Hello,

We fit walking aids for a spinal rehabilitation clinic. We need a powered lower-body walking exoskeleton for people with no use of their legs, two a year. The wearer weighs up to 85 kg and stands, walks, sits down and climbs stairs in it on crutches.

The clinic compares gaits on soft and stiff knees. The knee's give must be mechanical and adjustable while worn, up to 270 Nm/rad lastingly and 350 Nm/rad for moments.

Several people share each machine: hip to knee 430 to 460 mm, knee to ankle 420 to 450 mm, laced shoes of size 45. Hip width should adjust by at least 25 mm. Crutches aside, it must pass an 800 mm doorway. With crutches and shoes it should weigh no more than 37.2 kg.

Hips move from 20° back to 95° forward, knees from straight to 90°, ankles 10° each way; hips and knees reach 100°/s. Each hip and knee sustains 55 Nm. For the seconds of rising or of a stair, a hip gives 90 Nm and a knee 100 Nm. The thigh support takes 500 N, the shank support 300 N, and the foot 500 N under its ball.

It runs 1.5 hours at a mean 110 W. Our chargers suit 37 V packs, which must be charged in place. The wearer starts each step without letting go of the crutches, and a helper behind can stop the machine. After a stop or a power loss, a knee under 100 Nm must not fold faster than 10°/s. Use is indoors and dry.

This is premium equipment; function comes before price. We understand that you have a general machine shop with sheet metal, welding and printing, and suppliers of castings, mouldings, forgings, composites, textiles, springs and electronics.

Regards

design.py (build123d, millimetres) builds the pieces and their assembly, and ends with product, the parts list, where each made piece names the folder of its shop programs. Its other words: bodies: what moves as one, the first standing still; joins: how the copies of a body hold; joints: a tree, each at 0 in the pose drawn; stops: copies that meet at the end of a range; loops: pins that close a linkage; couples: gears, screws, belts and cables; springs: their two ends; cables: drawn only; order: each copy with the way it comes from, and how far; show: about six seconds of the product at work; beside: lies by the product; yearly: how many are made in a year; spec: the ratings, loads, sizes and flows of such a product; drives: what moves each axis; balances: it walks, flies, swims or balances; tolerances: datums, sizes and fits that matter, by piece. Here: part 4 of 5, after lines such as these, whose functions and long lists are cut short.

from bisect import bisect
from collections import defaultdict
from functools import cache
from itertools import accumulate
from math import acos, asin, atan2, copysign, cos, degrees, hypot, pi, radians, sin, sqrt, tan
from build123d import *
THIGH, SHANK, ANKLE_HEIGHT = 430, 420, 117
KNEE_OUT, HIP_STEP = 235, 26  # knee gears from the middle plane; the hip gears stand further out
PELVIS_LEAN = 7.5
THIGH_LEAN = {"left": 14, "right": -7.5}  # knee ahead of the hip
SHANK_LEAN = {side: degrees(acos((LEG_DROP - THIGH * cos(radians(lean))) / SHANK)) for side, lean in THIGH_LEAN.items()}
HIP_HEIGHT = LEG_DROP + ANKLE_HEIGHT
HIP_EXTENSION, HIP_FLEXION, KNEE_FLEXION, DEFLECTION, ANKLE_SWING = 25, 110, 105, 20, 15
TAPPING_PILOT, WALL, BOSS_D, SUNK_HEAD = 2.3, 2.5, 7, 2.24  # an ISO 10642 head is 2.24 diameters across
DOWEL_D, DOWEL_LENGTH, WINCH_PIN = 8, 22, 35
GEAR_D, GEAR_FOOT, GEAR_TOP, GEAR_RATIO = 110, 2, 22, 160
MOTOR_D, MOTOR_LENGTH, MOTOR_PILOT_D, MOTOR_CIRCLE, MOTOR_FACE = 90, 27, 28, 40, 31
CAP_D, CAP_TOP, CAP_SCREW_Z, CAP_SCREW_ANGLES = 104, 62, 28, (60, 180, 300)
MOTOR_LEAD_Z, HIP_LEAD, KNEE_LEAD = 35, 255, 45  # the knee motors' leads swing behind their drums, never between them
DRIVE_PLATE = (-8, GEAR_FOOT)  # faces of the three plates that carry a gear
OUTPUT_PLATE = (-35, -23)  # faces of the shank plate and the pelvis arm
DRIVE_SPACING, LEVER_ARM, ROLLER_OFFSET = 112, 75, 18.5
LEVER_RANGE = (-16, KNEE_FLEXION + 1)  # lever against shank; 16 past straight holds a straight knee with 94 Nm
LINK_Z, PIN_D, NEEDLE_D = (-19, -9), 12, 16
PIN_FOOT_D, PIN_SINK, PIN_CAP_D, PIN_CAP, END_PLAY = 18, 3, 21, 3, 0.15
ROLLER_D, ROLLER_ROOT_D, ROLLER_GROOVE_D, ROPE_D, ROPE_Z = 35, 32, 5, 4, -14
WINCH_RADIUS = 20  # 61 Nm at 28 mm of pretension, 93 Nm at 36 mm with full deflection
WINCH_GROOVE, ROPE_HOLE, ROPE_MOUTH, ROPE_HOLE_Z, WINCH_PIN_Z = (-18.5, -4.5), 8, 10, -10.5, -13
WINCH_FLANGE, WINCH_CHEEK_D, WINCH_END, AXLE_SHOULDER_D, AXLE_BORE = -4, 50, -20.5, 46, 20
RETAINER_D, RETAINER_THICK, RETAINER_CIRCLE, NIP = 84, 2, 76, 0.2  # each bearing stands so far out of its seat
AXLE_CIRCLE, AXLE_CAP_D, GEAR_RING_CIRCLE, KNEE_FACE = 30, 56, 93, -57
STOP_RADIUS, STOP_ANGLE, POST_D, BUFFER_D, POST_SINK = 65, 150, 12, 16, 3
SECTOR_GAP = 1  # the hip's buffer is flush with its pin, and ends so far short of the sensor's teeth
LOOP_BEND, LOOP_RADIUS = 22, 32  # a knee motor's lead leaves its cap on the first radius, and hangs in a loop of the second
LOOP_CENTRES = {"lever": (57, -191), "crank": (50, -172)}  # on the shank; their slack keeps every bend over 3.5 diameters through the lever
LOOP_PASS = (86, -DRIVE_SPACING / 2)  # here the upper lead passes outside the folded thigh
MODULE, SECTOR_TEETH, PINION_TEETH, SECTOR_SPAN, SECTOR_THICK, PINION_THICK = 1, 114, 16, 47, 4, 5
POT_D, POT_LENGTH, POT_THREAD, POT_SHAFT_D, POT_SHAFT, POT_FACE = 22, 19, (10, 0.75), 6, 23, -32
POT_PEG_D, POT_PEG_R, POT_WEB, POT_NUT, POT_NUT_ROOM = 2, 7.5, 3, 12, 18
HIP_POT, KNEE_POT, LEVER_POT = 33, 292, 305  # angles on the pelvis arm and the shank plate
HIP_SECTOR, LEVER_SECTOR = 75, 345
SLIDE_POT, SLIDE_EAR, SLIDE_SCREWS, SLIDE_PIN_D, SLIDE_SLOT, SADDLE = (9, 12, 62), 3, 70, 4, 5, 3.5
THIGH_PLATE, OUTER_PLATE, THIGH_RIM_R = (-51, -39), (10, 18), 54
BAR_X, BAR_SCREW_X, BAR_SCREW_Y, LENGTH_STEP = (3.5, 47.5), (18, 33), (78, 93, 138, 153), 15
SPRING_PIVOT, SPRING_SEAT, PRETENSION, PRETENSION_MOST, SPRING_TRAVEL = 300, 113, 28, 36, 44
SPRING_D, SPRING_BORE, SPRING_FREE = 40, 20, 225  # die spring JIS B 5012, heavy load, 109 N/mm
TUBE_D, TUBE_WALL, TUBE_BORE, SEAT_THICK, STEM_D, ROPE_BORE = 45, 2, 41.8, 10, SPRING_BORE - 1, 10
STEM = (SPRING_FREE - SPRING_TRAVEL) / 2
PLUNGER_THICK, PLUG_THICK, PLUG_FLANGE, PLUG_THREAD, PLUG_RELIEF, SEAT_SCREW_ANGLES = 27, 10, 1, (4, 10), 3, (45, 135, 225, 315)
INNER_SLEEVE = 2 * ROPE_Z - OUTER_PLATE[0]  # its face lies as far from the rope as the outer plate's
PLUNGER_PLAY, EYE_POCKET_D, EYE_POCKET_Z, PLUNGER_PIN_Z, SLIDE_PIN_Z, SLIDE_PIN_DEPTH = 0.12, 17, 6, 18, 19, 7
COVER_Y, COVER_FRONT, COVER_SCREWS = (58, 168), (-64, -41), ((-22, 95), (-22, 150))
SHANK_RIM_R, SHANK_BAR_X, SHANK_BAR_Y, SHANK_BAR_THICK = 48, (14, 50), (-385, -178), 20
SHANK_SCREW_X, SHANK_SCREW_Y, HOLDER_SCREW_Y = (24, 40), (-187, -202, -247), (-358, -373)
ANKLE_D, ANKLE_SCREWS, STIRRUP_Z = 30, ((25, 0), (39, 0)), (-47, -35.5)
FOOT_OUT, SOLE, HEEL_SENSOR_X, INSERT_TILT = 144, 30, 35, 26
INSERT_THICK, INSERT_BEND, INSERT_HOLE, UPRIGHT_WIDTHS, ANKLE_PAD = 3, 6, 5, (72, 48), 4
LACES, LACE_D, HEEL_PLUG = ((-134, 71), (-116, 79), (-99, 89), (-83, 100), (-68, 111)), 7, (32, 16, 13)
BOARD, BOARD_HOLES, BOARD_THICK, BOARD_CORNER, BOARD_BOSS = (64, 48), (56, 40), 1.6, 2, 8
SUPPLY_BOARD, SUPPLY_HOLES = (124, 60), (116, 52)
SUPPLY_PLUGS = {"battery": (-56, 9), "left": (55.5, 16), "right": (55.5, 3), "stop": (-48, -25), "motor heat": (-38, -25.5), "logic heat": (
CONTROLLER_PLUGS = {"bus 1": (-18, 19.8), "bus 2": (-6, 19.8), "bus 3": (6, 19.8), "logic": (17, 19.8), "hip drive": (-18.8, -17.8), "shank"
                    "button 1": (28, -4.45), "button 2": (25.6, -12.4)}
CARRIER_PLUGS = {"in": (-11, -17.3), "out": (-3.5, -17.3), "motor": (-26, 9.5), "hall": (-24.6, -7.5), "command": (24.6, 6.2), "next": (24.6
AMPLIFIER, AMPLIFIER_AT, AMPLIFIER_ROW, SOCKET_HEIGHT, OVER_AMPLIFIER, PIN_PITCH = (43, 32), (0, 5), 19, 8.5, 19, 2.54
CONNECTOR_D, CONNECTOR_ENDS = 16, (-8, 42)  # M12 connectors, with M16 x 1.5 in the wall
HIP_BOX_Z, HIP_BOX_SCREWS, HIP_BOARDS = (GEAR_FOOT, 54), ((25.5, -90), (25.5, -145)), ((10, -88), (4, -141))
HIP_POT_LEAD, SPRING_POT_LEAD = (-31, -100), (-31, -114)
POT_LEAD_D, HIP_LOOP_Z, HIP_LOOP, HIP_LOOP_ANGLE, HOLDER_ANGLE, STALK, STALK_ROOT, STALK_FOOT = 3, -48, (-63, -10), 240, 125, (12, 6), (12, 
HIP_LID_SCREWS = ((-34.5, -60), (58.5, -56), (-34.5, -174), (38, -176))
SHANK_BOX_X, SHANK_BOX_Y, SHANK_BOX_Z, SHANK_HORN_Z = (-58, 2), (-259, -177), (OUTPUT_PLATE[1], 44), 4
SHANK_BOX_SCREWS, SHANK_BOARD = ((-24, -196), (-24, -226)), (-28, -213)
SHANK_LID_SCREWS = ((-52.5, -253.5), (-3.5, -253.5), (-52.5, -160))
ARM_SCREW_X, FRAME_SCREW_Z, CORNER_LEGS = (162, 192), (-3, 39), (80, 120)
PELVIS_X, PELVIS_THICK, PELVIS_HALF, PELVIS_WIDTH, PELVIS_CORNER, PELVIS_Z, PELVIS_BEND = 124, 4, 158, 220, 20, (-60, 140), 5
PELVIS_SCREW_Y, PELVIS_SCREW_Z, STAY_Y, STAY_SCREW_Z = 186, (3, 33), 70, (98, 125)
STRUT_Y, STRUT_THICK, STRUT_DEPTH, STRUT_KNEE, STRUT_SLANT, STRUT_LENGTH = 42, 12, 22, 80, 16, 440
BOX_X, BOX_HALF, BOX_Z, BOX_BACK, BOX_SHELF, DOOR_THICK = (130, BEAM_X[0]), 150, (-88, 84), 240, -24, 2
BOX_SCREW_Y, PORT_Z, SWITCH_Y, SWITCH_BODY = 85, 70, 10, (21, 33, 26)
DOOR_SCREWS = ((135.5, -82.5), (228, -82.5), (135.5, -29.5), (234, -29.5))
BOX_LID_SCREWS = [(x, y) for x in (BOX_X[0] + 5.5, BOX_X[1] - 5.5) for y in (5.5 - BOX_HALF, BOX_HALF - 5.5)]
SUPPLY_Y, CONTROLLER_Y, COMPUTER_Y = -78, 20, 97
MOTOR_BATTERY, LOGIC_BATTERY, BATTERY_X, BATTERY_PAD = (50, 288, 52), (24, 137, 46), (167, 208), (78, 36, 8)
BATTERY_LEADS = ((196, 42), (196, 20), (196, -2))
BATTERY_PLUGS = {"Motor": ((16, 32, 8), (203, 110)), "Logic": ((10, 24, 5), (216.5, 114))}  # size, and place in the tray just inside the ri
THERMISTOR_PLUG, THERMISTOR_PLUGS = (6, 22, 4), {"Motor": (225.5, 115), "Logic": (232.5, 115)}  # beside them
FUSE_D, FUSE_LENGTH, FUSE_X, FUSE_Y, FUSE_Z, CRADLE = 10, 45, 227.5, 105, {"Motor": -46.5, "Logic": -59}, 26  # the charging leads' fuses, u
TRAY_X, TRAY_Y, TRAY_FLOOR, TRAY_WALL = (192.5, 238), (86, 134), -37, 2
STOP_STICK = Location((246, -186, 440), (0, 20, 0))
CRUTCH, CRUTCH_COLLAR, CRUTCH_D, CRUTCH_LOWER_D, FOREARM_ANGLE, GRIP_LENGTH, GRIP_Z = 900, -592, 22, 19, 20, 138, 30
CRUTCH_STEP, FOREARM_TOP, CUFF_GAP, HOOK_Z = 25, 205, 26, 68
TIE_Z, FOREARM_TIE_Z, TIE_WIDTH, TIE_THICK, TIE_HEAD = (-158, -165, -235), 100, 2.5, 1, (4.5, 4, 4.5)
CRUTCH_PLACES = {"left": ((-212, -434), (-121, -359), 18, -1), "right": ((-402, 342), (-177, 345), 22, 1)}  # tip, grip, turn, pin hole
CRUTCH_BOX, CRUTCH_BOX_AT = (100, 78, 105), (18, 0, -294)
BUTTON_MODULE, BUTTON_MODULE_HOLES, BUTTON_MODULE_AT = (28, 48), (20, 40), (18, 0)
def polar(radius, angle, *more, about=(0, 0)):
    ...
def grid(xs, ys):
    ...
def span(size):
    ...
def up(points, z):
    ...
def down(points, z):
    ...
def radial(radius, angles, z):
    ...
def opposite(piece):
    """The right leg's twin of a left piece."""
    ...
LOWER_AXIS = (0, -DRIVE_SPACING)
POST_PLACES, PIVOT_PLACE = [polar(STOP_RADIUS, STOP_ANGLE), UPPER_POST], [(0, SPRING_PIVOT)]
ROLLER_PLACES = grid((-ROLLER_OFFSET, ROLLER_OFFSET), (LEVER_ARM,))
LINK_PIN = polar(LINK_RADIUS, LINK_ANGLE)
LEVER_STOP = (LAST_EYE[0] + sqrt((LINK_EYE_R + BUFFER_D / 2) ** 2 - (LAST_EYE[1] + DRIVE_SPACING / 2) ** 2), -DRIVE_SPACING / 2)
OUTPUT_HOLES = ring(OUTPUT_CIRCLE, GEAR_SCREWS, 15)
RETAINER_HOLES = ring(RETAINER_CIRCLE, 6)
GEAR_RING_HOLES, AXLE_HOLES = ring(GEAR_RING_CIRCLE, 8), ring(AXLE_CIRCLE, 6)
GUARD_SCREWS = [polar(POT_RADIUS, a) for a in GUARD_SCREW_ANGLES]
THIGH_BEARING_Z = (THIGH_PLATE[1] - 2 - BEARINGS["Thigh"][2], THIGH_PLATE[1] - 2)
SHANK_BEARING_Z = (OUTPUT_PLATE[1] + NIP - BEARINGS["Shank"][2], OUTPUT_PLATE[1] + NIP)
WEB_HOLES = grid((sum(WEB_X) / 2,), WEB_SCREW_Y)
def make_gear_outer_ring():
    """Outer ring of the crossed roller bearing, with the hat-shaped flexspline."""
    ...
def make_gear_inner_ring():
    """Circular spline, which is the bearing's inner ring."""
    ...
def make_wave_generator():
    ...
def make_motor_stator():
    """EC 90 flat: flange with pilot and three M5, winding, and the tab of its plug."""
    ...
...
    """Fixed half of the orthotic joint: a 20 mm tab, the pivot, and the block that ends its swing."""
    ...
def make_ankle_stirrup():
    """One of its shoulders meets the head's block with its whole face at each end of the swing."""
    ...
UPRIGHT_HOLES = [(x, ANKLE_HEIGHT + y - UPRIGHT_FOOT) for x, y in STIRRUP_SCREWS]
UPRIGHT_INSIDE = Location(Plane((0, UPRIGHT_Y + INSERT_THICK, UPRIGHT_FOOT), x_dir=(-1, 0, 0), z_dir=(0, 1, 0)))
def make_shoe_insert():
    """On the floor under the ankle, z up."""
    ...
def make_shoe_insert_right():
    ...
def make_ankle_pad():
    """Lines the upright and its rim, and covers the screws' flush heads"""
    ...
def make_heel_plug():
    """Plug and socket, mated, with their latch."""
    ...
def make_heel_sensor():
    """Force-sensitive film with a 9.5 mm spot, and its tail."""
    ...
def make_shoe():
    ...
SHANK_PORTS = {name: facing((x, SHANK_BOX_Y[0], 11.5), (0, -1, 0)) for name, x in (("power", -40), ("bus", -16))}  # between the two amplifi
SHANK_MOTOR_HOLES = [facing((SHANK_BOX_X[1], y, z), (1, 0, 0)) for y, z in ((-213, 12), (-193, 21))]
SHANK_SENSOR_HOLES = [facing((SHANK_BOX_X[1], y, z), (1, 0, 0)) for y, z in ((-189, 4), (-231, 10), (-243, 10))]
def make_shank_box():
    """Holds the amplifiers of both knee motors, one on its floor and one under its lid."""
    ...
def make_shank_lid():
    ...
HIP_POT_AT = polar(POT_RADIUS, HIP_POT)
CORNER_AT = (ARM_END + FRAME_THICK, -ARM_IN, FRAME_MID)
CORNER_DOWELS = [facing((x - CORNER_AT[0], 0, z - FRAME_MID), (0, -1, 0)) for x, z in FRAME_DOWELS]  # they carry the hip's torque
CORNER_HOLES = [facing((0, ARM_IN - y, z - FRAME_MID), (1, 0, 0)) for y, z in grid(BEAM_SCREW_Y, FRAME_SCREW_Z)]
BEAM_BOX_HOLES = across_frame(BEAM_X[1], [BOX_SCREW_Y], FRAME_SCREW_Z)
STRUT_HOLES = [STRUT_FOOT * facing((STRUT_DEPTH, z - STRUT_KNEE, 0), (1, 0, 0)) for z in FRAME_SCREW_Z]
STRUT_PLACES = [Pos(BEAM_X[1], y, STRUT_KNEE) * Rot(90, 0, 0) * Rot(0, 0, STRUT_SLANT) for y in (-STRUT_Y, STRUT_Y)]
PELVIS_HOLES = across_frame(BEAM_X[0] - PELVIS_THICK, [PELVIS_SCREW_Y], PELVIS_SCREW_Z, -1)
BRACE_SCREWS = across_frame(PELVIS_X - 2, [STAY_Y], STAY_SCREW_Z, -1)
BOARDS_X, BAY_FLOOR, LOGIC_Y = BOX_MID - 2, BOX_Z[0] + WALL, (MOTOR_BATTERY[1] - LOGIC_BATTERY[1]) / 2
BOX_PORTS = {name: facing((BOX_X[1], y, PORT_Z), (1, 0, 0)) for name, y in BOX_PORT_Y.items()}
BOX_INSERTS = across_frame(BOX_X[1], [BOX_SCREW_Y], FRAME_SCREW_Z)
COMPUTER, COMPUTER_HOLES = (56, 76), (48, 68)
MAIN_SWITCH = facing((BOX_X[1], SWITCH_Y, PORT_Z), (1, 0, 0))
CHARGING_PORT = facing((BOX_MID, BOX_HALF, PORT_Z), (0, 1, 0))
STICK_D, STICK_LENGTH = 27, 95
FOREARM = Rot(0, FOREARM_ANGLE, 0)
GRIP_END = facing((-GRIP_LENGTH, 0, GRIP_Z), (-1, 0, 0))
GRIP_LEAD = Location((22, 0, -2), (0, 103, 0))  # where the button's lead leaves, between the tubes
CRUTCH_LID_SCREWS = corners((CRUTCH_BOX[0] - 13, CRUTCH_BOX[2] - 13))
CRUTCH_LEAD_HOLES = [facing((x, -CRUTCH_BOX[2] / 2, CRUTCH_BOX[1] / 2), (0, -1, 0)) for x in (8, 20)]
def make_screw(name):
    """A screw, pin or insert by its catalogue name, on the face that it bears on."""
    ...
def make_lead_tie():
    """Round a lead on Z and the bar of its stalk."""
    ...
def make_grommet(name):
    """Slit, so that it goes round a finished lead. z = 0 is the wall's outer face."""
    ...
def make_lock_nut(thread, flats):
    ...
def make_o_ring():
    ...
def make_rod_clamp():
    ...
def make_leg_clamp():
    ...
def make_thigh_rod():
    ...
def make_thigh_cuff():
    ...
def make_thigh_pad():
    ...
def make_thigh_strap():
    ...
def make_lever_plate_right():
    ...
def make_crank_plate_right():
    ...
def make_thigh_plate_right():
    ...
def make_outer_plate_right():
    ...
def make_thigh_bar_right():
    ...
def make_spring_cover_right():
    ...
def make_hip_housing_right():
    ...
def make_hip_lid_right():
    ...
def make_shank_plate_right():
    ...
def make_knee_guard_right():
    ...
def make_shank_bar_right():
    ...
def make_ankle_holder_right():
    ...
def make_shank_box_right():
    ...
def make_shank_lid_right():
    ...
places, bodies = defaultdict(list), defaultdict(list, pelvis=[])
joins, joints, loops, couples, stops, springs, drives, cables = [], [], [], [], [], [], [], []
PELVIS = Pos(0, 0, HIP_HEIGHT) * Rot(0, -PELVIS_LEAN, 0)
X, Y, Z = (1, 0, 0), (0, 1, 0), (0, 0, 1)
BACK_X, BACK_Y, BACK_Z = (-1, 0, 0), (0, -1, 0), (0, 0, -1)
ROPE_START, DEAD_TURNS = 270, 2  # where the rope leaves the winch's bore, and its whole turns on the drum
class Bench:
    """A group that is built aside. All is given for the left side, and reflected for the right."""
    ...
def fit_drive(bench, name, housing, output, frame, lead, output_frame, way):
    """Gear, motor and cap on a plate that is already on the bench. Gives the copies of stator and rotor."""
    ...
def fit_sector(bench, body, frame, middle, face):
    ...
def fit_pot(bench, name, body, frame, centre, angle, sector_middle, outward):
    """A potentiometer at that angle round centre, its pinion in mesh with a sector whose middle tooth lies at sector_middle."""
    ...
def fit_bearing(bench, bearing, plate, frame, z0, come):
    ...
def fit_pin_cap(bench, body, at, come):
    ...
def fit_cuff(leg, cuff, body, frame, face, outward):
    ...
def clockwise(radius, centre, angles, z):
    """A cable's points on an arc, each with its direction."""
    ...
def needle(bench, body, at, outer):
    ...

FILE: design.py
def build_leg(side, order):
    """One leg with its pelvis arm, from the knee outward."""
    flex = THIGH_LEAN[side] + SHANK_LEAN[side]
    hip_flex = THIGH_LEAN[side] + PELVIS_LEAN
    axis = Pos(0, -KNEE_OUT - HIP_STEP, HIP_HEIGHT) * Rot(90, 0, 0)
    arm, hip = axis * Rot(0, 0, PELVIS_LEAN), axis * Rot(0, 0, -THIGH_LEAN[side])
    knee = hip * Pos(0, -THIGH, -HIP_STEP)
    shank = knee * Rot(0, 0, flex)
    lower = shank * Pos(*LOWER_AXIS)
    crank, link = lower * Rot(0, 0, -flex), knee * Pos(*LINK_PIN) * Rot(0, 0, flex)
    ankle = shank * Pos(0, -SHANK)
    foot = ankle * Rot(0, 0, -SHANK_LEAN[side])
    floor = Pos(foot.position.X, -FOOT_OUT, 0)
    cartridge, winch = knee * Pos(0, 0, ROPE_Z) * Rot(-90, 0, 0), knee * Rot(0, 0, ROPE_START)
    leg = Bench(side, "leg")

    # Lever unit, with the pretension drive
    lever = leg.twin("Lever plate", "lever", knee)
    winch_motor = fit_drive(leg, "pretension", "lever", "winch", knee, KNEE_LEAD, winch, -1)
    unit = leg.group("winch axle")  # the rope is anchored first, while its eye can be seen and held in the open bore
    axle = unit.put("Winch axle", "winch", winch)
    unit.put("Winch pin", "winch", winch * WINCH_PIN_HOLE[0] * Pos(0, 0, -WINCH_CORE - WINCH_PIN / 2), travel=40, join=(axle, "press"))
    leg.fit(unit, winch, BACK_Z, 60)
    leg.screws("Cap screw M4x10", "winch", winch, down(OUTPUT_HOLES, WINCH_FLANGE))
    rollers = []
    for k, spot in enumerate(ROLLER_PLACES, 1):
        at, name = knee * Pos(*spot), f"roller {k}"
        leg.put("Lever pin", "lever", at, BACK_Z, 20)
        unit = leg.group(name)
        needle(unit, name, at, unit.put("Guide roller", name, at))
        leg.steps.append({"group": unit.name, "steps": unit.steps})
        rollers.append(f"@{unit.name}")
        leg.hinge(name, "lever", name, at * Pos(0, 0, ROPE_Z))
    leg.step(rollers, knee, BACK_Z, 30)  # the rope is wound on and laid between their grooves, so that no eye or splice has to pass them
    for spot in ROLLER_PLACES:
        fit_pin_cap(leg, "lever", knee * Pos(*spot), Z)

    # Shank plate, lever drive and link
    unit = leg.group("shank plate")
    shank_plate = unit.twin("Shank plate", "shank", shank)
    fit_bearing(unit, "Shank", shank_plate, shank, SHANK_BEARING_Z[0], Z)
    unit.put("Bearing retainer", "shank", shank * Pos(0, 0, SHANK_BEARING_Z[1]), travel=15)
    unit.screws("Button screw M3x8", "shank", shank, up(RETAINER_HOLES, SHANK_BEARING_Z[1] + RETAINER_THICK))
    pin = unit.put("Lever stop pin", "shank", shank * Pos(*LEVER_STOP, OUTPUT_PLATE[0]), travel=20, join=(shank_plate, "press"))
    lever_buffer = unit.put("Lever buffer", "shank", shank * Pos(*LEVER_STOP), travel=20, join=(pin, "press"))
    knee_pinion = fit_pot(unit, "knee sensor", "shank", shank, (0, 0), KNEE_POT, -flex, False)
    lever_pinion = fit_pot(unit, "lever sensor", "shank", shank, LOWER_AXIS, LEVER_POT, LEVER_SECTOR - flex, True)
    drive = leg.group("lever drive")
    drive.twin("Crank plate", "crank", crank)
    knee_motor = fit_drive(drive, "crank", "crank", "shank", crank, KNEE_LEAD, lower, -1)
    lever_sector = fit_sector(drive, "crank", crank, LEVER_SECTOR, DRIVE_PLATE[0])
    drive.put("Output spacer", "shank", lower, BACK_Z, 30)
    unit.fit(drive, lower, Z, 40)
    unit.screws("Cap screw M4x40", "shank", lower, down(OUTPUT_HOLES, OUTPUT_PLATE[0]))
    leg.fit(unit, shank, BACK_Z, 120)
    unit, eyes = leg.group("link"), (("lever", link), ("crank", link * Pos(*LOWER_AXIS)))
    bar = unit.put("Knee link", "link", link)
    for body, at in eyes:
        needle(unit, "link", at, bar)
        unit.put("Lever pin", body, at, travel=20)
    leg.steps.append({"group": unit.name, "steps": unit.steps})
    leg.steps.append({"put": [f"@{unit.name}"], "path": leg.path((link, BACK_Z, PIN_SINK + 0.4), (link, BACK_X, 70))})
    for body, at in eyes:
        fit_pin_cap(leg, body, at, BACK_X)

    # Thigh, with the spring
    leg.put("Bearing spacer", "winch", knee, BACK_Z, 30)
    unit = leg.group("thigh plate")
    thigh_plate = unit.twin("Thigh plate", "thigh", knee)
    unit.put("Pivot sleeve", "thigh", knee * up(PIVOT_PLACE, INNER_SLEEVE)[0], travel=12, join=(thigh_plate, "press"))
    fit_bearing(unit, "Thigh", thigh_plate, knee, THIGH_BEARING_Z[0], BACK_Z)
    gear_ring = unit.put("Knee gear ring", "thigh", knee, BACK_Z, 15)
    unit.screws("Countersunk screw M4x12", "thigh", knee, down(GEAR_RING_HOLES, KNEE_FACE))
    leg.fit(unit, knee, BACK_Z, 40)
    leg.put("Axle cap", "winch", winch, BACK_Z, 25)
    leg.screws("Countersunk screw M4x12", "winch", winch, down(AXLE_HOLES, KNEE_FACE))
    posts = [leg.put("Thigh post", "thigh", knee * Pos(*spot), travel=110) for spot in POST_PLACES]
    leg.screws("Countersunk screw M6x20", "thigh", knee, down(POST_PLACES, THIGH_PLATE[0]))
    leg.twin("Knee guard", "shank", shank, BACK_Z, 40)
    leg.screws("Cap screw M3x8", "shank", shank, down(GUARD_SCREWS, OUTPUT_PLATE[0] - WALL))
    knee_buffer = leg.put("Knee buffer", "thigh", knee * Pos(*POST_PLACES[0]), travel=110, join=(posts[0], "press"))
    unit = leg.group("spring cartridge")  # built on the rope's free end, whose eye passes the bores of seat and plunger
    spring_seat = unit.put("Spring seat", "cartridge", cartridge)
    spring = unit.put("Knee spring", "cartridge", cartridge * Pos(0, 0, SPRING_SEAT), travel=STEM + 16)
    spring_top = SPRING_SEAT + SPRING_FREE - PRETENSION
    head, rim = leg.group("plunger"), cartridge * Pos(0, 0, spring_top)
    plunger = head.put("Spring plunger", "plunger", rim)
    head.put("Winch pin", "plunger", rim * PLUNGER_PIN_HOLE[0] * Pos(0, 0, -PLUNGER_R - WINCH_PIN / 2), travel=45, join=(plunger, "press"))  # through the eye, in the open pocket
    unit.fit(head, cartridge, Z, STEM + 16)
    barrel = leg.group("spring tube")
    tube = barrel.put("Spring tube", "cartridge", cartridge)
    barrel.put("Trunnion ring", "cartridge", cartridge, travel=100, join=(tube, "solder"))  # set by the sensor's screw hole, and silver-brazed by torch over its whole lap, cadmium-free
    unit.fit(barrel, cartridge, Z, SPRING_FREE + 20)
    unit.screws("Button screw M5x10", "cartridge", cartridge, radial(TUBE_D / 2, SEAT_SCREW_ANGLES, SEAT_SCREW_Z))
    tube_plug = unit.put("Tube plug", "cartridge", cartridge, travel=15)
    unit.screws("Button screw M4x10", "cartridge", cartridge, radial(TUBE_D / 2, SEAT_SCREW_ANGLES, PLUG_SCREW_Z))
    unit.put("Sensor saddle", "cartridge", cartridge, X, 15)
    slider = unit.place("Spring sensor slider", "plunger", rim * Pos(0, 0, SLIDE_PIN_Z))
    unit.step([unit.place("Spring sensor", "cartridge", cartridge), slider], cartridge, X, 25)
    joins.append([slider, plunger, "glue"])
    unit.screws("Button screw M3x8", "cartridge", cartridge, slide_screws(SLIDE_X + SLIDE_EAR))
    leg.fit(unit, knee, Z, 110)
    leg.put("Thigh web", "thigh", knee, travel=110, flat="z")
    unit = leg.group("outer plate")
    outer_plate = unit.twin("Outer plate", "thigh", knee)
    unit.put("Pivot sleeve", "thigh", knee * down(PIVOT_PLACE, OUTER_PLATE[0])[0], travel=12, join=(outer_plate, "press"))
    leg.fit(unit, knee, Z, 60)
    leg.screws("Countersunk screw M6x16", "thigh", knee, up(POST_PLACES, OUTER_PLATE[1]))
    leg.step([leg.place("Washer M5", "thigh", knee * spot) for spot in down(WEB_HOLES, THIGH_PLATE[0])], knee, BACK_Z, 10)
    leg.screws("Cap screw M5x70", "thigh", knee, down(WEB_HOLES, THIGH_PLATE[0] - 1))
    leg.twin("Spring cover", "thigh", knee, BACK_X, 70)
    leg.screws("Button screw M3x8", "thigh", knee, up(COVER_SCREWS, OUTER_PLATE[1] + WALL))

    # Shank bar, ankle and shoe
    head_z = OUTPUT_PLATE[1] + SHANK_BAR_THICK - 5
    leg.twin("Shank bar", "shank", shank, travel=90)
    leg.screws("Cap screw M5x25", "shank", shank, up(grid(SHANK_SCREW_X, SHANK_SCREW_Y), head_z))
    leg.twin("Ankle holder", "shank", ankle, BACK_Y, 60)
    leg.screws("Cap screw M5x25", "shank", shank, up(grid(SHANK_SCREW_X, HOLDER_SCREW_Y), head_z))
    head, stirrup = leg.place(f"Ankle joint head {side}", "shank", ankle, "z"), leg.place("Ankle joint stirrup", "foot", foot, "x")
    leg.step([head, stirrup], ankle, BACK_Z, 40)
    leg.screws("Cap screw M5x25", "shank", ankle, up(ANKLE_SCREWS, head_z))
    unit, shod = leg.group("shoe insert"), leg.group("shoe")
    insert = unit.twin("Shoe insert", "foot", floor, flat="y")
    sensor = floor * Pos(HEEL_SENSOR_X, 0, SOLE + INSERT_THICK) * Rot(0, 0, 28)  # its tail points to the foot's edge
    unit.put("Heel sensor", "foot", sensor, travel=100, join=(insert, "glue"))
    joins.append([insert, shod.put("Shoe", "foot", floor), "rests"])  # the wearer's laced foot holds it there
    shod.fit(unit, floor, (cos(radians(INSERT_TILT)), 0, sin(radians(INSERT_TILT))), 270)
    shod.steps[-1]["turn"] = {"at": shod.point(floor, (-156, 0, SOLE + 1)), "axis": BACK_Y, "angle": INSERT_TILT}
    leg.fit(shod, foot, BACK_Y, 100)
    leg.screws("Countersunk screw M4x12", "foot", floor * UPRIGHT_INSIDE, up(UPRIGHT_HOLES, 0))
    pad = leg.place("Ankle pad", "foot", floor * UPRIGHT_INSIDE, "z")
    leg.steps.append({"put": [pad], "path": leg.path((floor, Y, 40), (floor, X, 36), (floor, Z, 100))})
    joins.append([pad, insert, "glue"])
    (x0, z0), (x1, z1) = LACES[-2:]
    heel_plug = floor * Pos((x0 + x1) / 2, -10, (z0 + z1) / 2) * Rot(0, -degrees(atan2(z1 - z0, x1 - x0)), 0) * Pos(0, 0, LACE_D / 2)
    leg.put("Heel plug", "foot", heel_plug, travel=20)

    # Shank box
    shank_box = leg.twin("Shank box", "shank", shank, BACK_Y, 130)
    leg.grommets("shank", shank, SHANK_SENSOR_HOLES, shank_box)
    leg.grommets("shank", shank, SHANK_MOTOR_HOLES, shank_box, "Motor grommet")
    leg.screws("Button screw M4x10", "shank", shank, up(SHANK_BOX_SCREWS, SHANK_BOX_Z[0] + WALL))
    floor_board = shank * Pos(*SHANK_BOARD, SHANK_BOX_Z[0] + WALL + BOARD_BOSS) * Rot(0, 0, 90)
    lid_board = shank * Pos(*SHANK_BOARD, SHANK_BOX_Z[1] - BOARD_BOSS) * Rot(0, 180, 0) * Rot(0, 0, -90)
    leg.board("Amplifier carrier", "shank", floor_board)
    leg.connectors("shank", shank, SHANK_PORTS)
    unit = leg.group("shank lid")
    unit.twin("Shank lid", "shank", shank)
    unit.board("Amplifier carrier", "shank", lid_board, travel=20)
    leg.fit(unit, shank, Z, 50)
    leg.screws("Tapping screw 2.9x9.5", "shank", shank, up(SHANK_LID_SCREWS, SHANK_BOX_Z[1] + WALL))
    fit_cuff(leg, "Shank", "shank", shank, OUTPUT_PLATE[0], False)
    fit_cuff(leg, "Thigh", "thigh", knee, THIGH_PLATE[1], True)

    # Hip
    top = leg.group("hip")
    thigh_bar = top.twin("Thigh bar", "thigh", hip)
    hip_motor = fit_drive(top, "hip", "thigh", "pelvis", hip, HIP_LEAD, arm, -1)
    hip_sector = fit_sector(top, "thigh", hip, HIP_SECTOR, DRIVE_PLATE[0])
    spacer = top.put("Output spacer", "pelvis", arm, BACK_Z, 30)
    unit = leg.group("pelvis arm")
    pelvis_arm = unit.twin("Pelvis arm", "pelvis", arm)
    pin = unit.put("Hip stop pin", "pelvis", arm * Pos(STOP_RADIUS, 0, OUTPUT_PLATE[0]), travel=20, join=(pelvis_arm, "press"))
    hip_buffer = unit.put("Hip buffer", "pelvis", arm * Pos(STOP_RADIUS, 0), travel=20, join=(pin, "press"))
    hip_pinion = fit_pot(unit, "hip sensor", "pelvis", arm, (0, 0), HIP_POT, HIP_SECTOR - hip_flex, True)
    top.fit(unit, arm, BACK_Z, 50)
    top.screws("Cap screw M4x40", "pelvis", arm, down(OUTPUT_HOLES, OUTPUT_PLATE[0]))
    hub = arm * Rot(0, 0, HOLDER_ANGLE)
    holder = top.put("Lead holder", "pelvis", hub, BACK_Z, 55, join=(spacer, "glue"))  # epoxy, under its whole foot
    housing = top.twin("Hip housing", "thigh", hip, travel=115)
    for body, at, stalk in (("pelvis", hub, holder), ("thigh", hip, housing)):
        tie = top.place("Lead tie", body, at * TIE_PLACES[body], "z")
        top.steps.append({"put": [tie], "in_place": "tied"})
        joins.append([tie, stalk, "tie"])
    top.grommets("thigh", hip, down([HIP_POT_LEAD, SPRING_POT_LEAD], HIP_BOX_Z[0]), housing)
    top.screws("Button screw M4x10", "thigh", hip, up(HIP_BOX_SCREWS, HIP_BOX_Z[0] + WALL))
    hip_board, controller = (hip * Pos(*centre, HIP_BOX_Z[0] + WALL + BOARD_BOSS) for centre in HIP_BOARDS)
    top.board("Amplifier carrier", "thigh", hip_board)
    top.board("Controller board", "thigh", controller)
    top.connectors("thigh", hip, HIP_PORTS)
    top.twin("Hip lid", "thigh", hip, travel=20)
    top.screws("Tapping screw 2.9x9.5", "thigh", hip, up(HIP_LID_SCREWS, HIP_BOX_Z[1] + WALL))
    leg.fit(top, hip, Z, 60)
    leg.screws("Button screw M5x16", "thigh", knee, up(grid(BAR_SCREW_X, BAR_SCREW_Y), HIP_STEP + GEAR_FOOT))
    frame = Bench(side)
    frame.fit(leg, arm, Z, 330)
    frame.screws("Button screw M6x20", "pelvis", arm, up(grid(ARM_SCREW_X, FRAME_SCREW_Z), OUTPUT_PLATE[1]))
    order += frame.steps

    to = lambda low, high, drawn: [round(low - drawn, 2), round(high - drawn, 2)]
    hip_range, knee_range, ankle_range = to(-HIP_EXTENSION, HIP_FLEXION, hip_flex), to(0, KNEE_FLEXION, flex), to(-ANKLE_SWING, ANKLE_SWING, SHANK_LEAN[side])
    take_up, sway, lever_range = WINCH_RADIUS * pi / 180, LEVER_ARM / (SPRING_PIVOT - LEVER_ARM), to(*LEVER_RANGE, flex)
    leg.hinge("hip", "pelvis", "thigh", hip, -1, range=hip_range)
    leg.hinge("knee", "thigh", "shank", knee * Pos(0, 0, OUTPUT_PLATE[0]), range=knee_range, after={leg.body("deflection"): 0})
    leg.hinge("ankle", "shank", "foot", ankle * Pos(0, 0, OUTPUT_PLATE[0]), -1, range=ankle_range, after={leg.body("hip"): 40, leg.body("knee"): 70, leg.body("deflection"): 0}, holds_by=[head, stirrup])  # the joint's own spring lifts the toe
    leg.hinge("deflection", "thigh", "lever", knee, range=[-DEFLECTION, DEFLECTION], after={leg.body("knee"): 30}, holds_by="load")  # the knee spring brings it back to 0
    leg.hinge("pretension", "lever", "winch", knee, -1, range=[round(mm / take_up, 1) for mm in to(0, PRETENSION_MOST, PRETENSION)])
    leg.hinge("crank", "shank", "crank", lower, -1, range=lever_range)  # the lever drive's own axis
    leg.hinge("link", "lever", "link", link * Pos(0, 0, ROPE_Z))
    leg.hinge("cartridge", "thigh", "cartridge", knee * Pos(0, SPRING_PIVOT, ROPE_Z), range=to(-DEFLECTION * sway, DEFLECTION * sway, 0))
    joints.append({"name": leg.body("spring"), "type": "slide", "on": leg.body("cartridge"), "moves": leg.body("plunger"), "at": leg.point(cartridge, (0, 0, spring_top)),
                   "axis": leg.way(cartridge, BACK_Z), "range": to(0, SPRING_TRAVEL, PRETENSION)})
    loops.append({"between": [leg.body("link"), leg.body("crank")], "at": leg.point(link, (*LOWER_AXIS, ROPE_Z)), "axis": [0, 1, 0]})
    leg.couple("spring", "pretension", take_up, cable=True)  # full deflection draws the spring 6.6 mm further
    leg.couple("cartridge", "deflection", -sway, cable=True)  # the cartridge points at the rollers; its ratio is that of small angles
    gearing = SECTOR_TEETH / PINION_TEETH
    for sensor_name, joint, pair in (("hip sensor", "hip", (hip_pinion, hip_sector)), ("knee sensor", "knee", (knee_pinion, gear_ring)), ("lever sensor", "crank", (lever_pinion, lever_sector))):
        leg.couple(sensor_name, joint, gearing, between=list(pair))
    for joint, ends, pair in (("hip", hip_range, (thigh_bar, hip_buffer)), ("knee", knee_range, (shank_plate, knee_buffer)), ("deflection", (-DEFLECTION, DEFLECTION), (lever, knee_buffer)), ("ankle", ankle_range, (head, stirrup)),
                              ("crank", lever_range, (bar, lever_buffer))):
        for end in ends:
            leg.stop(joint, end, *pair)
    leg.stop("spring", -PRETENSION, plunger, tube_plug)
    leg.stop("spring", SPRING_TRAVEL - PRETENSION, plunger, spring_seat)
    springs.append({"copy": spring, "from": [leg.body("cartridge"), leg.point(cartridge, (0, 0, SPRING_SEAT))], "to": [leg.body("plunger"), leg.point(cartridge, (0, 0, spring_top))]})
    for joint, motor in (("hip", hip_motor), ("knee", knee_motor), ("pretension", winch_motor)):
        drives.append({"joint": leg.body(joint), "by": motor, "rated": 63, "peak": 123, "speed": 117, "brake": False})  # 0.56 Nm x 160 x 0.7; the knee is driven through link and spring

    # Rope and cables of the leg
    leaves = 450 + 360 * DEAD_TURNS - degrees(acos(WINCH_RADIUS / LEVER_ARM))
    first, top_turn = ROPE_START + 25, WINCH_GROOVE[1] - ROPE_D / 2
    wrap = [(*polar(WINCH_RADIUS, a := first + (leaves - first) * k / 18, top_turn + (ROPE_Z - top_turn) * k / 18), *polar(1, a + 90, 0)) for k in range(19)]
    leg.cable(ROPE_D, GREY, ("winch", winch, (DOWEL_D / 2, 0, WINCH_PIN_Z, *X), (WINCH_CORE - 2, 1, ROPE_HOLE_Z + 1, *X)), ("winch", knee, *wrap[:-1]), ("lever", knee, wrap[-1], (1, LEVER_ARM - 5, ROPE_Z), (0, LEVER_ARM + 6, ROPE_Z, *Y)),
              ("cartridge", cartridge, (0, 0, SPRING_SEAT - SEAT_THICK, *Z)), ("plunger", rim, (0, 0, PLUNGER_PIN_Z - DOWEL_D / 2, *Z)))
    at_box = lambda name: leg.outside("pelvis", PELVIS * BOX_PORTS[f"left {name}"], 1)
    at_hip = lambda name, way: leg.outside("thigh", hip * HIP_PORTS[name], way)
    on_controller = lambda name: leg.plug("thigh", controller, CONTROLLER_PLUGS, name)
    on_carrier = lambda body, board: lambda name: leg.plug(body, board, CARRIER_PLUGS, name, OVER_AMPLIFIER)
    on_hip, on_floor, on_lid = on_carrier("thigh", hip_board), on_carrier("shank", floor_board), on_carrier("shank", lid_board)
    # The power looms are over 800 long, and take 650 round the frame at full hip flexion; the rest hangs behind the box.
    power = {"left": [(375, -55, 60), (415, -5, 30), (415, 25, -65), (335, -25, -135), (170, -205, -160)], "right": [(320, -10, 66), (400, 70, 10), (405, 75, -70), (320, -60, -105), (200, -260, -150)]}[side]
    bus = {"left": [(305, -125, 68), (295, -215, 58), (190, -290, 40)], "right": [(340, -80, 70), (445, -55, 40), (470, -80, -30), (430, -140, -105), (310, -240, -90), (180, -305, -10)]}[side]
    leg.cable(10, BLACK, at_box("power"), ("pelvis", PELVIS, *power), at_hip("power in", -1))
    leg.cable(6, VIOLET, at_box("bus"), ("pelvis", PELVIS, *bus, (70, -328, 22), (-10, -330, 14), (-95, -322, 2)), at_hip("bus in", -1))
    slack = -146 if side == "left" else -128
    for d, finish, name, shift, dip in ((9, BLACK, "power", 0, [(-62, -255, -40), (-88, -305, -26), (-68, -340, -4)]), (6, VIOLET, "bus", 11, [(-46, -262, -46), (-55, -335, -30), (-15, -385, 6), (10, -350, 16)])):
        leg.cable(d, finish, at_hip(f"{name} out", 1), ("thigh", knee, (-116 + shift, 268 - 3 * shift, 58 + shift), (slack + 10 - shift, 170, 42), (slack - shift, 100, 22), (slack + 18, 52 + shift, -28), (-78, 24 + shift, -63), (-34 + shift, -8, -66)),
                  ("shank", shank, (-56 + shift, -46, -65), (-49 + shift, -73, -48), (-26 + shift, -92, -46), (-21 + shift, -125, -45), (-28 + shift, -185, -44), *dip), leg.outside("shank", shank * SHANK_PORTS[name], -1))
    for name, end in (("power in", on_hip("in")), ("power out", on_hip("out")), ("bus in", on_controller("bus 1")), ("bus out", on_controller("shank"))):
        leg.pigtail("thigh", hip * HIP_PORTS[name], end)
    for name, end in (("power", on_floor("in")), ("bus", on_floor("command"))):
        leg.pigtail("shank", shank * SHANK_PORTS[name], end)
    motor_plug = lambda body, frame, angle, out: (body, frame, *[(*polar(r, angle, MOTOR_LEAD_Z), *polar(1, angle, 0)) for r in (MOTOR_D / 2 + 4, out)])
    into = lambda hole: ("shank", shank * hole, (0, 0, 8, *BACK_Z), (0, 0, -4, *BACK_Z))
    rising = lambda spot: ("thigh", hip, (*spot, -8, *Z), (*spot, 14, *Z))
    leg.cable(5, BLACK, motor_plug("thigh", hip, HIP_LEAD, 62), on_hip("motor"))
    for body, at, hole, on_board in zip(("lever", "crank"), (knee, crank), SHANK_MOTOR_HOLES, (on_floor, on_lid)):
        leaving = clockwise(LOOP_BEND, (CAP_D / 2, -LOOP_BEND), (50,), MOTOR_LEAD_Z)
        passing = [(*LOOP_PASS, MOTOR_LEAD_Z, *BACK_Y)] if body == "lever" else []
        hanging = clockwise(LOOP_RADIUS, LOOP_CENTRES[body], (0, -35, -70, -105), hole.position.Z)
        leg.cable(5, BLACK, motor_plug(body, at, KNEE_LEAD, CAP_D / 2), (body, at * Rot(0, 0, KNEE_LEAD), *leaving), ("shank", shank, *passing, *hanging), into(hole), on_board("motor"))
    leg.cable(3, BLACK, motor_plug("thigh", hip, HIP_LEAD, 62), on_hip("hall"))  # the sensors' cores of each motor lead
    for hole, on_board in zip(SHANK_MOTOR_HOLES, (on_floor, on_lid)):
        leg.cable(3, BLACK, ("shank", shank * hole, (0, 0, -6)), on_board("hall"))
    for d, finish, start, end in ((5, BLACK, "out", "in"), (3, VIOLET, "next", "command")):
        body, board, over, socket = on_floor(start)
        leg.cable(d, finish, (body, board, socket, over), on_lid(end))
    leg.cable(3, VIOLET, on_controller("hip drive"), ("thigh", hip_board, (28, -40, 22)), on_hip("command"))
    leg.cable(3, BLACK, ("shank", shank, (KNEE_POT_AT[0] + POT_D / 2, KNEE_POT_AT[1], -17, *X), (58, -85, -17), (64, -130, -15), (56, -176, 2)), into(SHANK_SENSOR_HOLES[0]), on_floor("knee"))
    leg.cable(3, BLACK, ("shank", shank, (*LEVER_POT_AT, POT_FACE - POT_LENGTH), (58, -187, -48), (60, -217, -10), (36, -231, 8)), into(SHANK_SENSOR_HOLES[1]), on_floor("lever"))
    tied = lambda body, at: (body, at * TIE_PLACES[body], *((0, 0, z, *Z) for z in span(TIE_WIDTH)))
    # The hip potentiometer's lead is tied on the hip axis and on the thigh. The ties stay 77 apart at every angle, and 130 of lead lie in a loop between them
    leg.cable(POT_LEAD_D, BLACK, ("pelvis", arm, (*HIP_POT_AT, POT_FACE - POT_LENGTH, *BACK_Z), (54, 20, -65, *BACK_Y), (30, -14, -54, *BACK_X)), tied("pelvis", hub),
              ("thigh", hip, (*HIP_LOOP, HIP_LOOP_Z, *polar(1, HIP_LOOP_ANGLE, 0))), tied("thigh", hip), ("thigh", hip, (-38, -92, -37)), rising(HIP_POT_LEAD), on_controller("hip"))
    leg.cable(4, VIOLET, ("cartridge", cartridge, (SLIDE_X + SLIDE_POT[0], 0, SLIDE_Z - 26, *X)),
              ("thigh", knee, (56, 302, -10), (66, 270, 8), (64, 225, 32), (61, 195, 36), (31, 175, 40), (-8, 183, 40), (-34, 225, 20), (-31, 275, 3), (-30, 302, 1, *Y)),
              rising(SPRING_POT_LEAD), on_controller("spring"))  # its loop lets the thigh be lengthened
    plug_end = lambda way: ("foot", heel_plug, (way * HEEL_PLUG[0] / 2, 0, HEEL_PLUG[2] / 2, *BACK_X))
    leg.cable(2, BLACK, ("foot", sensor, (-60, 0, 1.2)), ("foot", floor, (-45, -38, 36, *BACK_X), (-86, -38, 36, *BACK_X), (-96, -41, 47, *Z), (-84, -42, 59), (-34, -41, 88), (-36, -28, 134)), plug_end(1))  # in the bend, under the pad, and round the rim
    leg.cable(2, BLACK, plug_end(-1), ("foot", floor, (-116, -18, 118), (-152, -22, 158), (-128, -26, 186), (-80, -50, 190)), ("shank", shank, (-30, -335, -34), (6, -300, -12), (17, -264, 10)), into(SHANK_SENSOR_HOLES[2]), on_floor("heel"))


BLACK, VIOLET, RED, GREY = "black rubber", "#7d3f7a plastic", "#c0202a plastic", "#7f868a plastic"
DECK = BOX_SHELF + BOARD_BOSS
SUPPLY, CONTROLLER, MAIN_COMPUTER = (PELVIS * Pos(BOARDS_X, y, DECK) * Rot(0, 0, turn) for y, turn in ((SUPPLY_Y, 90), (CONTROLLER_Y, 90), (COMPUTER_Y, 0)))

def build_frame():
    frame = Bench()
    frame.put("Back beam", "pelvis", PELVIS)
    for side in ("left", "right"):
        end, at = Bench(side), PELVIS * Pos(*CORNER_AT)
        corner = end.put("Frame corner", "pelvis", at, X, 100, "z")
        for spot in CORNER_DOWELS:
            end.put("Dowel 8x22", "pelvis", at * spot * Pos(0, 0, -DOWEL_LENGTH / 2), travel=20, join=(corner, "press"))
        end.screws("Button screw M6x20", "pelvis", at, CORNER_HOLES)
        frame.steps += end.steps
    unit = frame.group("electronics box")
    box = unit.put("Electronics box", "pelvis", PELVIS)
    unit.screws("Insert M5x8", "pelvis", PELVIS, BOX_INSERTS, (box, "press"))
    for piece, at, screws in (("Supply board", SUPPLY, SUPPLY_HOLES), ("Controller board", CONTROLLER, BOARD_HOLES), ("Main computer", MAIN_COMPUTER, COMPUTER_HOLES)):
        unit.board(piece, "pelvis", at, screws, 120)
    unit.connectors("pelvis", PELVIS, {**BOX_PORTS, "charger": CHARGING_PORT})
    unit.from_within("Main switch", "pelvis", PELVIS * MAIN_SWITCH, PELVIS, 28)
    unit.put("Switch nut", "pelvis", PELVIS * MAIN_SWITCH, travel=30)
    for battery, z in FUSE_Z.items():
        unit.put("Charging fuse", "pelvis", PELVIS * Pos(FUSE_X, FUSE_Y, z) * Rot(-90, 0, 0), travel=75, join=(box, "rests"))
    unit.put("Motor battery", "pelvis", PELVIS * Pos(BATTERY_X[0], 0, BAY_FLOOR), Y, 310)
    unit.put("Logic battery", "pelvis", PELVIS * Pos(BATTERY_X[1], LOGIC_Y, BAY_FLOOR), Y, 170)
    for spot in reversed(THERMISTOR_PLUGS.values()):  # they pass the boss of the door's screw
        plug = unit.place("Thermistor plug", "pelvis", PELVIS * Pos(*spot, TRAY_FLOOR))
        unit.steps.append({"put": [plug], "path": unit.path((PELVIS, BACK_X, spot[0] - THERMISTOR_PLUGS["Motor"][0] + 1), (PELVIS, Y, 70))})
        joins.append([plug, box, "rests"])
    for battery, (_, spot) in reversed(BATTERY_PLUGS.items()):
        unit.put(f"{battery} battery plug", "pelvis", PELVIS * Pos(*spot, TRAY_FLOOR), Y, 70, join=(box, "rests"))
    unit.put("Box lid", "pelvis", PELVIS, travel=20)
    unit.screws("Tapping screw 2.9x9.5", "pelvis", PELVIS, up(BOX_LID_SCREWS, BOX_Z[1] + WALL))
    for side in ("left", "right"):
        end, door = Bench(side), Bench(side, "battery door")
        at = PELVIS * Pos(0, -BOX_HALF, 0) * Rot(90, 0, 0)
        end.screws("Insert M3x5.7", "pelvis", at, up(DOOR_SCREWS, 0), (box, "press"))
        sheet = door.put("Battery door", "pelvis", at, flat="z")
        door.put("Battery pad", "pelvis", at * Pos(181, BAY_FLOOR + 26, -BATTERY_PAD[2]), BACK_Z, 20, join=(sheet, "glue"))
        end.fit(door, at, Z, 30)
        end.screws("Button screw M3x6", "pelvis", at, up(DOOR_SCREWS, DOOR_THICK))
        unit.steps += end.steps
    frame.fit(unit, PELVIS, BACK_X, 130)
    frame.screws("Button screw M5x20", "pelvis", PELVIS, BEAM_BOX_HOLES)
    plate = frame.put("Pelvis plate", "pelvis", PELVIS, BACK_X, 100)
    frame.screws("Button screw M5x12", "pelvis", PELVIS, PELVIS_HOLES)
    frame.put("Pelvis pad", "pelvis", PELVIS * Location(Plane((PELVIS_X, 0, 0), BACK_Y, BACK_X)), travel=30, join=(plate, "glue"))
    return frame.steps


def build_pack():
    pack = Bench()
    bag = [pack.place("Rucksack", "pelvis", PELVIS), pack.place("Shoulder straps", "pelvis", PELVIS)]
    unit = pack.group("rucksack")
    unit.step(bag, PELVIS, Z, 120)
    for at in STRUT_PLACES:
        joins.append([bag[0], unit.put("Back strut", "pelvis", PELVIS * at, BACK_Y, STRUT_LENGTH + 20), "rests"])
    for y in (-STAY_Y, STAY_Y):
        joins.append([bag[0], unit.put("Rucksack stay", "pelvis", PELVIS * Pos(0, y, 0), BACK_Z, 180), "rests"])
    pack.fit(unit, PELVIS, Z, 180)
    pack.screws("Cap screw M6x30", "pelvis", PELVIS, [at * hole for at in STRUT_PLACES for hole in STRUT_HOLES])
    pack.put("Torso brace", "pelvis", PELVIS, BACK_X, 420)
    pack.screws("Button screw M5x12", "pelvis", PELVIS, BRACE_SCREWS)
    stick = [pack.place(piece, "pelvis", PELVIS * STOP_STICK) for piece in ("Emergency stop handle", "Emergency stop button")]
    pack.step(stick, PELVIS * STOP_STICK, Z, 200)
    joins.append([stick[0], bag[0], "rests"])
    on_deck = lambda *points: ("pelvis", PELVIS, *points)
    supply, controller = (lambda name: pack.plug("pelvis", SUPPLY, SUPPLY_PLUGS, name)), (lambda name: pack.plug("pelvis", CONTROLLER, CONTROLLER_PLUGS, name))
    pack.cable(5, RED, ("pelvis", PELVIS * STOP_STICK, (0, 0, -STICK_LENGTH, *BACK_Z), (0, 0, -STICK_LENGTH - 14, *BACK_Z)), on_deck((256, -196, 280), (294, -178, 190), (300, -150, 115), (282, -126, 76)), pack.outside("pelvis", PELVIS * BOX_PORTS["stop"], -1))
    for name, via, end in (("stop", (186, -122, 45), supply("stop")), ("left power", (166, -50, 50), supply("left")), ("right power", (160, 30, 42), supply("right")), ("left bus", (156, -40, 56), controller("bus 1")),
                           ("right bus", (156, 60, 46), controller("bus 2")), ("left crutch", (176, -10, 40), controller("button 2")), ("right crutch", (172, 90, 50), controller("button 1"))):
        pack.pigtail("pelvis", PELVIS * BOX_PORTS[name], on_deck(via), end)
    motor_top, logic_top = BAY_FLOOR + MOTOR_BATTERY[2], BAY_FLOOR + LOGIC_BATTERY[2]
    plug_end = lambda battery, way: (BATTERY_PLUGS[battery][1][0], BATTERY_PLUGS[battery][1][1] + way * BATTERY_PLUGS[battery][0][1] / 2, TRAY_FLOOR + 3.5, *BACK_Y)
    rising = lambda k: ((*BATTERY_LEADS[k], BOX_SHELF - 5, *Z), (*BATTERY_LEADS[k], 10, *Z))
    pole = lambda y, z: (BOX_X[1] - WALL - SWITCH_BODY[2], SWITCH_Y + y, PORT_Z + z)
    pack.cable(6, RED, on_deck((BATTERY_X[0] + 8, 141, motor_top + 3), (196, 141, -32), plug_end("Motor", 1)))
    pack.cable(6, RED, on_deck(plug_end("Motor", -1), (198, 58, -35), *rising(0), (168, 26, 48), pole(4, -4)))
    pack.cable(6, RED, on_deck(pole(4, 4), (150, -40, 66), (154, -122, 45)), supply("battery"))
    pack.cable(4, RED, on_deck((BATTERY_X[1] + 6, 143, logic_top + 3), plug_end("Logic", 1)))
    pack.cable(4, RED, on_deck(plug_end("Logic", -1), (213, 80, -34), (207, 56, -36), (205, 34, -36), *rising(1), (168, 4, 46), pole(-4, -4)))
    pack.cable(4, RED, on_deck(pole(-4, 4), (166, -20, 56), (186, -52, 24)), supply("logic in"))
    fuse_end = lambda battery, way: (FUSE_X, FUSE_Y + way * FUSE_LENGTH / 2, FUSE_Z[battery], *Y)
    heat_end = lambda battery, way: (THERMISTOR_PLUGS[battery][0], THERMISTOR_PLUGS[battery][1] + way * THERMISTOR_PLUG[1] / 2, TRAY_FLOOR + THERMISTOR_PLUG[2] / 2, *BACK_Y)
    for battery, x, z, branch in (("Motor", 225.5, -73, [(207, 73, -29), (221, 67, -37)]), ("Logic", 228, -82, [(216, 79, -31), (225, 68, -46)])):
        pack.cable(3, RED, on_deck(plug_end(battery, -1), *branch, fuse_end(battery, -1)))
        pack.cable(3, RED, on_deck(fuse_end(battery, 1), (x, 140, (z + FUSE_Z[battery]) / 2, *BACK_Z), (x, 126, z, *BACK_Y), (x, 40, z, *BACK_Y), (x - 1, -10, -68), (212, -32, -62), (196, -16, -48), *rising(2), (186, 20, 42), (168, 90, 60)),
                   ("pelvis", PELVIS * CHARGING_PORT, (0, 0, CONNECTOR_ENDS[0], *Z)))
    for battery, lead in (("Motor", [(BATTERY_X[0] + 17, 143, motor_top + 1), (200, 147, -29), (220, 146, -32)]), ("Logic", [(BATTERY_X[1] + 9, 143, logic_top + 1), (227, 140, -37)])):
        x = THERMISTOR_PLUGS[battery][0]
        pack.cable(2, BLACK, on_deck(*lead, heat_end(battery, 1)))
        pack.cable(2, BLACK, on_deck(heat_end(battery, -1), (x, 70, -30), (x - 2, 0, -34), (x - 7, -45, -44), (201, -30, -44), *rising(2), (192, -60, 30)), supply(f"{battery.lower()} heat"))  # its loop lets the plug out of the door
    pack.cable(4, BLACK, supply("logic out"), on_deck((170, -10, 28)), controller("logic"))
    pack.cable(4, BLACK, supply("status"), on_deck((180, -36, 22)), controller("shank"))
    pack.cable(4, BLACK, controller("bus 3"), on_deck((155, 50, 14), (BOARDS_X, COMPUTER_Y - 30, DECK + 11)))
    return pack.steps


def build_crutch(side):
    (tip, (grip_x, grip_y), turn, hole), bench = CRUTCH_PLACES[side], Bench()
    rise = Vector(grip_x - tip[0], grip_y - tip[1], sqrt((CRUTCH + hole * CRUTCH_STEP) ** 2 - (grip_x - tip[0]) ** 2 - (grip_y - tip[1]) ** 2))
    along = rise.normalized()
    upright = lambda angle: Location(Plane(Vector(*tip, 19 * hypot(along.X, along.Y)) + rise, Vector(polar(1, angle)) - along * along.dot(Vector(polar(1, angle))), along))
    at, drawn_out = upright(turn), Pos(0, 0, -hole * CRUTCH_STEP)
    shaft = [bench.place(piece, "pelvis", at * shift) for piece, shift in (("Crutch tube", Pos()), ("Crutch lower tube", drawn_out), ("Crutch collar", Pos()), ("Crutch tip", drawn_out))]
    bench.step(shaft, at, Z, 50)
    if side == "right":
        case = upright(0) * Pos(CRUTCH_BOX_AT[0], -CRUTCH_BOX[1] / 2, CRUTCH_BOX_AT[2]) * Rot(-90, 0, 0)
        bench.put("Crutch hook", "pelvis", upright(0) * drawn_out * Pos(0, 0, HOOK_Z - CRUTCH), X, 30, join=(shaft[1], "glue"))
        bench.grommets("pelvis", case, CRUTCH_LEAD_HOLES, bench.put("Crutch box", "pelvis", case, BACK_Y, 380, join=(shaft[0], "glue")))
        module = case * Pos(*BUTTON_MODULE_AT, WALL + BOARD_BOSS)
        bench.board("Button module", "pelvis", module, BUTTON_MODULE_HOLES, 80)
        bench.put("Crutch box lid", "pelvis", case, travel=20)
        bench.screws("Tapping screw 2.9x9.5", "pelvis", case, up(CRUTCH_LID_SCREWS, CRUTCH_BOX[1]))
    grip = bench.put("Crutch grip", "pelvis", at, travel=100, join=(shaft[0], "glue"))
    arm = [bench.place("Forearm tube", "pelvis", at * FOREARM), bench.place("Forearm cuff", "pelvis", at * FOREARM * Pos(0, 0, FOREARM_TOP))]
    bench.step(arm, at * FOREARM, Z, 60)
    joins.extend([[arm[0], grip, "glue"], [*arm, "press"]])
    bench.put("Step button" if side == "right" else "Mode button", "pelvis", at * GRIP_END, travel=30, join=(grip, "glue"))
    from_button = ("pelvis", at * GRIP_LEAD, (0, 0, -GRIP_LENGTH, *Z), (0, 0, 2, *Z))
    # Each lead hangs in a free loop behind the box, which pays out as the crutch is set ahead
    at_box = bench.outside("pelvis", PELVIS * BOX_PORTS[f"{side} crutch"], -1)
    if side == "right":
        top = -CRUTCH_BOX[2] / 2
        for spot, tube in [*((Pos(0, 0, z), shaft[0]) for z in TIE_Z), (FOREARM * Pos(0, 0, FOREARM_TIE_Z), arm[0])]:
            tie = bench.place("Cable tie", "pelvis", at * spot * Rot(0, 0, 180))
            bench.steps.append({"put": [tie], "in_place": "tied"})
            joins.append([tie, tube, "tie"])
        bench.cable(4, RED, from_button, ("pelvis", at, (32, 0, -30), (22, -8, -86), (-12, -20, -98), (-36, -14, -128), (-8, -18, -160), (15, -6, -185)), ("pelvis", case, (8, top - 12, 39, *Y), (8, top + 10, 39, *Y)), ("pelvis", module, (-6, -10, 12)))
        bench.cable(4, RED, ("pelvis", module, (4, -10, 12)), ("pelvis", case, (20, top + 10, 39, *BACK_Y), (20, top - 12, 39, *BACK_Y)), ("pelvis", at, (14, 2, -162), (22, 4, -105), (40, 8, -45)),
                    ("pelvis", PELVIS, (-100, 355, -45), (20, 345, -70), (120, 340, -180), (240, 335, -180), (350, 270, -60), (345, 160, 50)), at_box)
    else:
        bench.cable(4, BLACK, from_button, ("pelvis", PELVIS, (-40, -352, -100), (60, -340, -120), (190, -280, -160), (335, 0, -145), (420, 55, -70), (420, 25, 30), (350, -15, 68)), at_box)
    return bench.steps


order = build_frame()
for leg_side in ("left", "right"):
    build_leg(leg_side, order)
order += build_pack()
for leg_side in ("left", "right"):
    order += build_crutch(leg_side)


def copies(piece, shape):
    return [at * shape for at in places[piece]]


if __name__ == "__main__":
    assembly = Compound(children=[
        *copies("Gear outer ring", make_gear_outer_ring()),  # Gear outer ring
        *copies("Gear inner ring", make_gear_inner_ring()),  # Gear inner ring
        *copies("Wave generator", make_wave_generator()),  # Wave generator
        *copies("Motor stator", make_motor_stator()),  # Motor stator
        *copies("Motor rotor", make_motor_rotor()),  # Motor rotor
        *copies("Gear seal", make_o_ring()),  # Gear seal
        *copies("Motor adapter", make_motor_adapter()),  # Motor adapter
        *copies("Input hub", make_input_hub()),  # Input hub
        *copies("Rotor cap", make_rotor_cap()),  # Rotor cap
        *copies("Output spacer", make_output_spacer()),  # Output spacer
        *copies("Lever plate left", make_lever_plate()),  # Lever plate left
        *copies("Lever plate right", make_lever_plate_right()),  # Lever plate right
        *copies("Crank plate left", make_crank_plate()),  # Crank plate left
        *copies("Crank plate right", make_crank_plate_right()),  # Crank plate right
        *copies("Knee link", make_knee_link()),  # Knee link
        *copies("Lever pin", make_lever_pin()),  # Lever pin
        *copies("Guide roller", make_guide_roller()),  # Guide roller
        *copies("Needle bearing", make_ring(PIN_D + 0.04, NEEDLE_D, *LINK_Z, 0.6)),  # Needle bearing
        *copies("Pin cap", make_pin_cap()),  # Pin cap
        *copies("Winch axle", make_winch_axle()),  # Winch axle
        *copies("Bearing spacer", make_bearing_spacer()),  # Bearing spacer
        *copies("Bearing retainer", make_bearing_retainer()),  # Bearing retainer
        *copies("Axle cap", make_axle_cap()),  # Axle cap
        *copies("Shank bearing outer ring", make_bearing_ring("Shank", True)),  # Shank bearing outer ring
        *copies("Shank bearing inner ring", make_bearing_ring("Shank", False)),  # Shank bearing inner ring
        *copies("Thigh bearing outer ring", make_bearing_ring("Thigh", True)),  # Thigh bearing outer ring
        *copies("Thigh bearing inner ring", make_bearing_ring("Thigh", False)),  # Thigh bearing inner ring
        *copies("Knee gear ring", make_knee_gear_ring()),  # Knee gear ring
        *copies("Knee guard left", make_knee_guard()),  # Knee guard left
        *copies("Knee guard right", make_knee_guard_right()),  # Knee guard right
        *copies("Sensor sector", make_sensor_sector()),  # Sensor sector
        *copies("Sensor pinion", make_sensor_pinion()),  # Sensor pinion
        *copies("Potentiometer", make_potentiometer()),  # Potentiometer
        *copies("Potentiometer shaft", make_potentiometer_shaft()),  # Potentiometer shaft
        *copies("Potentiometer nut", make_lock_nut(POT_THREAD[0], POT_NUT)),  # Potentiometer nut
        *copies("Thigh plate left", make_thigh_plate()),  # Thigh plate left
        *copies("Thigh plate right", make_thigh_plate_right()),  # Thigh plate right
        *copies("Outer plate left", make_outer_plate()),  # Outer plate left
        *copies("Outer plate right", make_outer_plate_right()),  # Outer plate right
        *copies("Thigh web", make_thigh_web()),  # Thigh web
        *copies("Thigh post", make_thigh_post()),  # Thigh post
        *copies("Thigh bar left", make_thigh_bar()),  # Thigh bar left
        *copies("Thigh bar right", make_thigh_bar_right()),  # Thigh bar right
        *copies("Knee buffer", make_ring(POST_D - 0.4, BUFFER_D, THIGH_PLATE[1] + 0.5, OUTER_PLATE[0] - 0.5)),  # Knee buffer
        *copies("Hip buffer", make_ring(POST_D - 0.4, BUFFER_D, DRIVE_PLATE[0] + SECTOR_GAP, 0)),  # Hip buffer
        *copies("Hip stop pin", make_screw("ISO8734 12x35")),  # Hip stop pin
        *copies("Lever buffer", make_ring(POST_D - 0.4, BUFFER_D, *LINK_Z)),  # Lever buffer
        *copies("Lever stop pin", make_screw("ISO8734 12x26")),  # Lever stop pin
        *copies("Winch pin", make_screw(f"ISO8734 {DOWEL_D}x{WINCH_PIN}")),  # Winch pin
        *copies("Dowel 8x22", make_screw(f"ISO8734 {DOWEL_D}x{DOWEL_LENGTH}")),  # Dowel 8x22
        *copies("Tube plug", make_tube_plug()),  # Tube plug
        *copies("Washer M5", make_ring(5.3, 10, 0, 1)),  # Washer M5
        *copies("Grommet", make_grommet("Grommet")),  # Grommet
        *copies("Motor grommet", make_grommet("Motor grommet")),  # Motor grommet
        *copies("Spring tube", make_spring_tube()),  # Spring tube
        *copies("Trunnion ring", make_trunnion_ring()),  # Trunnion ring
        *copies("Pivot sleeve", make_pivot_sleeve()),  # Pivot sleeve
        *copies("Spring seat", make_spring_seat()),  # Spring seat
        *copies("Spring plunger", make_spring_plunger()),  # Spring plunger
        *copies("Knee spring", make_knee_spring()),  # Knee spring
        *copies("Sensor saddle", make_sensor_saddle()),  # Sensor saddle
        *copies("Spring sensor", make_spring_sensor()),  # Spring sensor
        *copies("Spring sensor slider", make_spring_sensor_slider()),  # Spring sensor slider
        *copies("Spring cover left", make_spring_cover()),  # Spring cover left
        *copies("Spring cover right", make_spring_cover_right()),  # Spring cover right
        *copies("Hip housing left", make_hip_housing()),  # Hip housing left
        *copies("Hip housing right", make_hip_housing_right()),  # Hip housing right
        *copies("Lead holder", make_lead_holder()),  # Lead holder
        *copies("Lead tie", make_lead_tie()),  # Lead tie
        *copies("Hip lid left", make_hip_lid()),  # Hip lid left
        *copies("Hip lid right", make_hip_lid_right()),  # Hip lid right
        *copies("Shank plate left", make_shank_plate()),  # Shank plate left
        *copies("Shank plate right", make_shank_plate_right()),  # Shank plate right
        *copies("Shank bar left", make_shank_bar()),  # Shank bar left
        *copies("Shank bar right", make_shank_bar_right()),  # Shank bar right
        *copies("Ankle holder left", make_ankle_holder()),  # Ankle holder left
        *copies("Ankle holder right", make_ankle_holder_right()),  # Ankle holder right
        *copies("Ankle joint head left", make_ankle_head()),  # Ankle joint head left
        *copies("Ankle joint head right", opposite(make_ankle_head())),  # Ankle joint head right
        *copies("Ankle joint stirrup", make_ankle_stirrup()),  # Ankle joint stirrup
        *copies("Shoe insert left", make_shoe_insert()),  # Shoe insert left
        *copies("Shoe insert right", make_shoe_insert_right()),  # Shoe insert right
        *copies("Heel sensor", make_heel_sensor()),  # Heel sensor
        *copies("Heel plug", make_heel_plug()),  # Heel plug
        *copies("Ankle pad", make_ankle_pad()),  # Ankle pad
        *copies("Shoe", make_shoe()),  # Shoe
        *copies("Shank box left", make_shank_box()),  # Shank box left
        *copies("Shank box right", make_shank_box_right()),  # Shank box right
        *copies("Shank lid left", make_shank_lid()),  # Shank lid left
        *copies("Shank lid right", make_shank_lid_right()),  # Shank lid right
        *copies("Rod clamp", make_rod_clamp()),  # Rod clamp
        *copies("Leg clamp", make_leg_clamp()),  # Leg clamp
        *copies("Thigh rod", make_thigh_rod()),  # Thigh rod
        *copies("Thigh cuff", make_thigh_cuff()),  # Thigh cuff
        *copies("Thigh pad", make_thigh_pad()),  # Thigh pad
        *copies("Thigh strap", make_thigh_strap()),  # Thigh strap
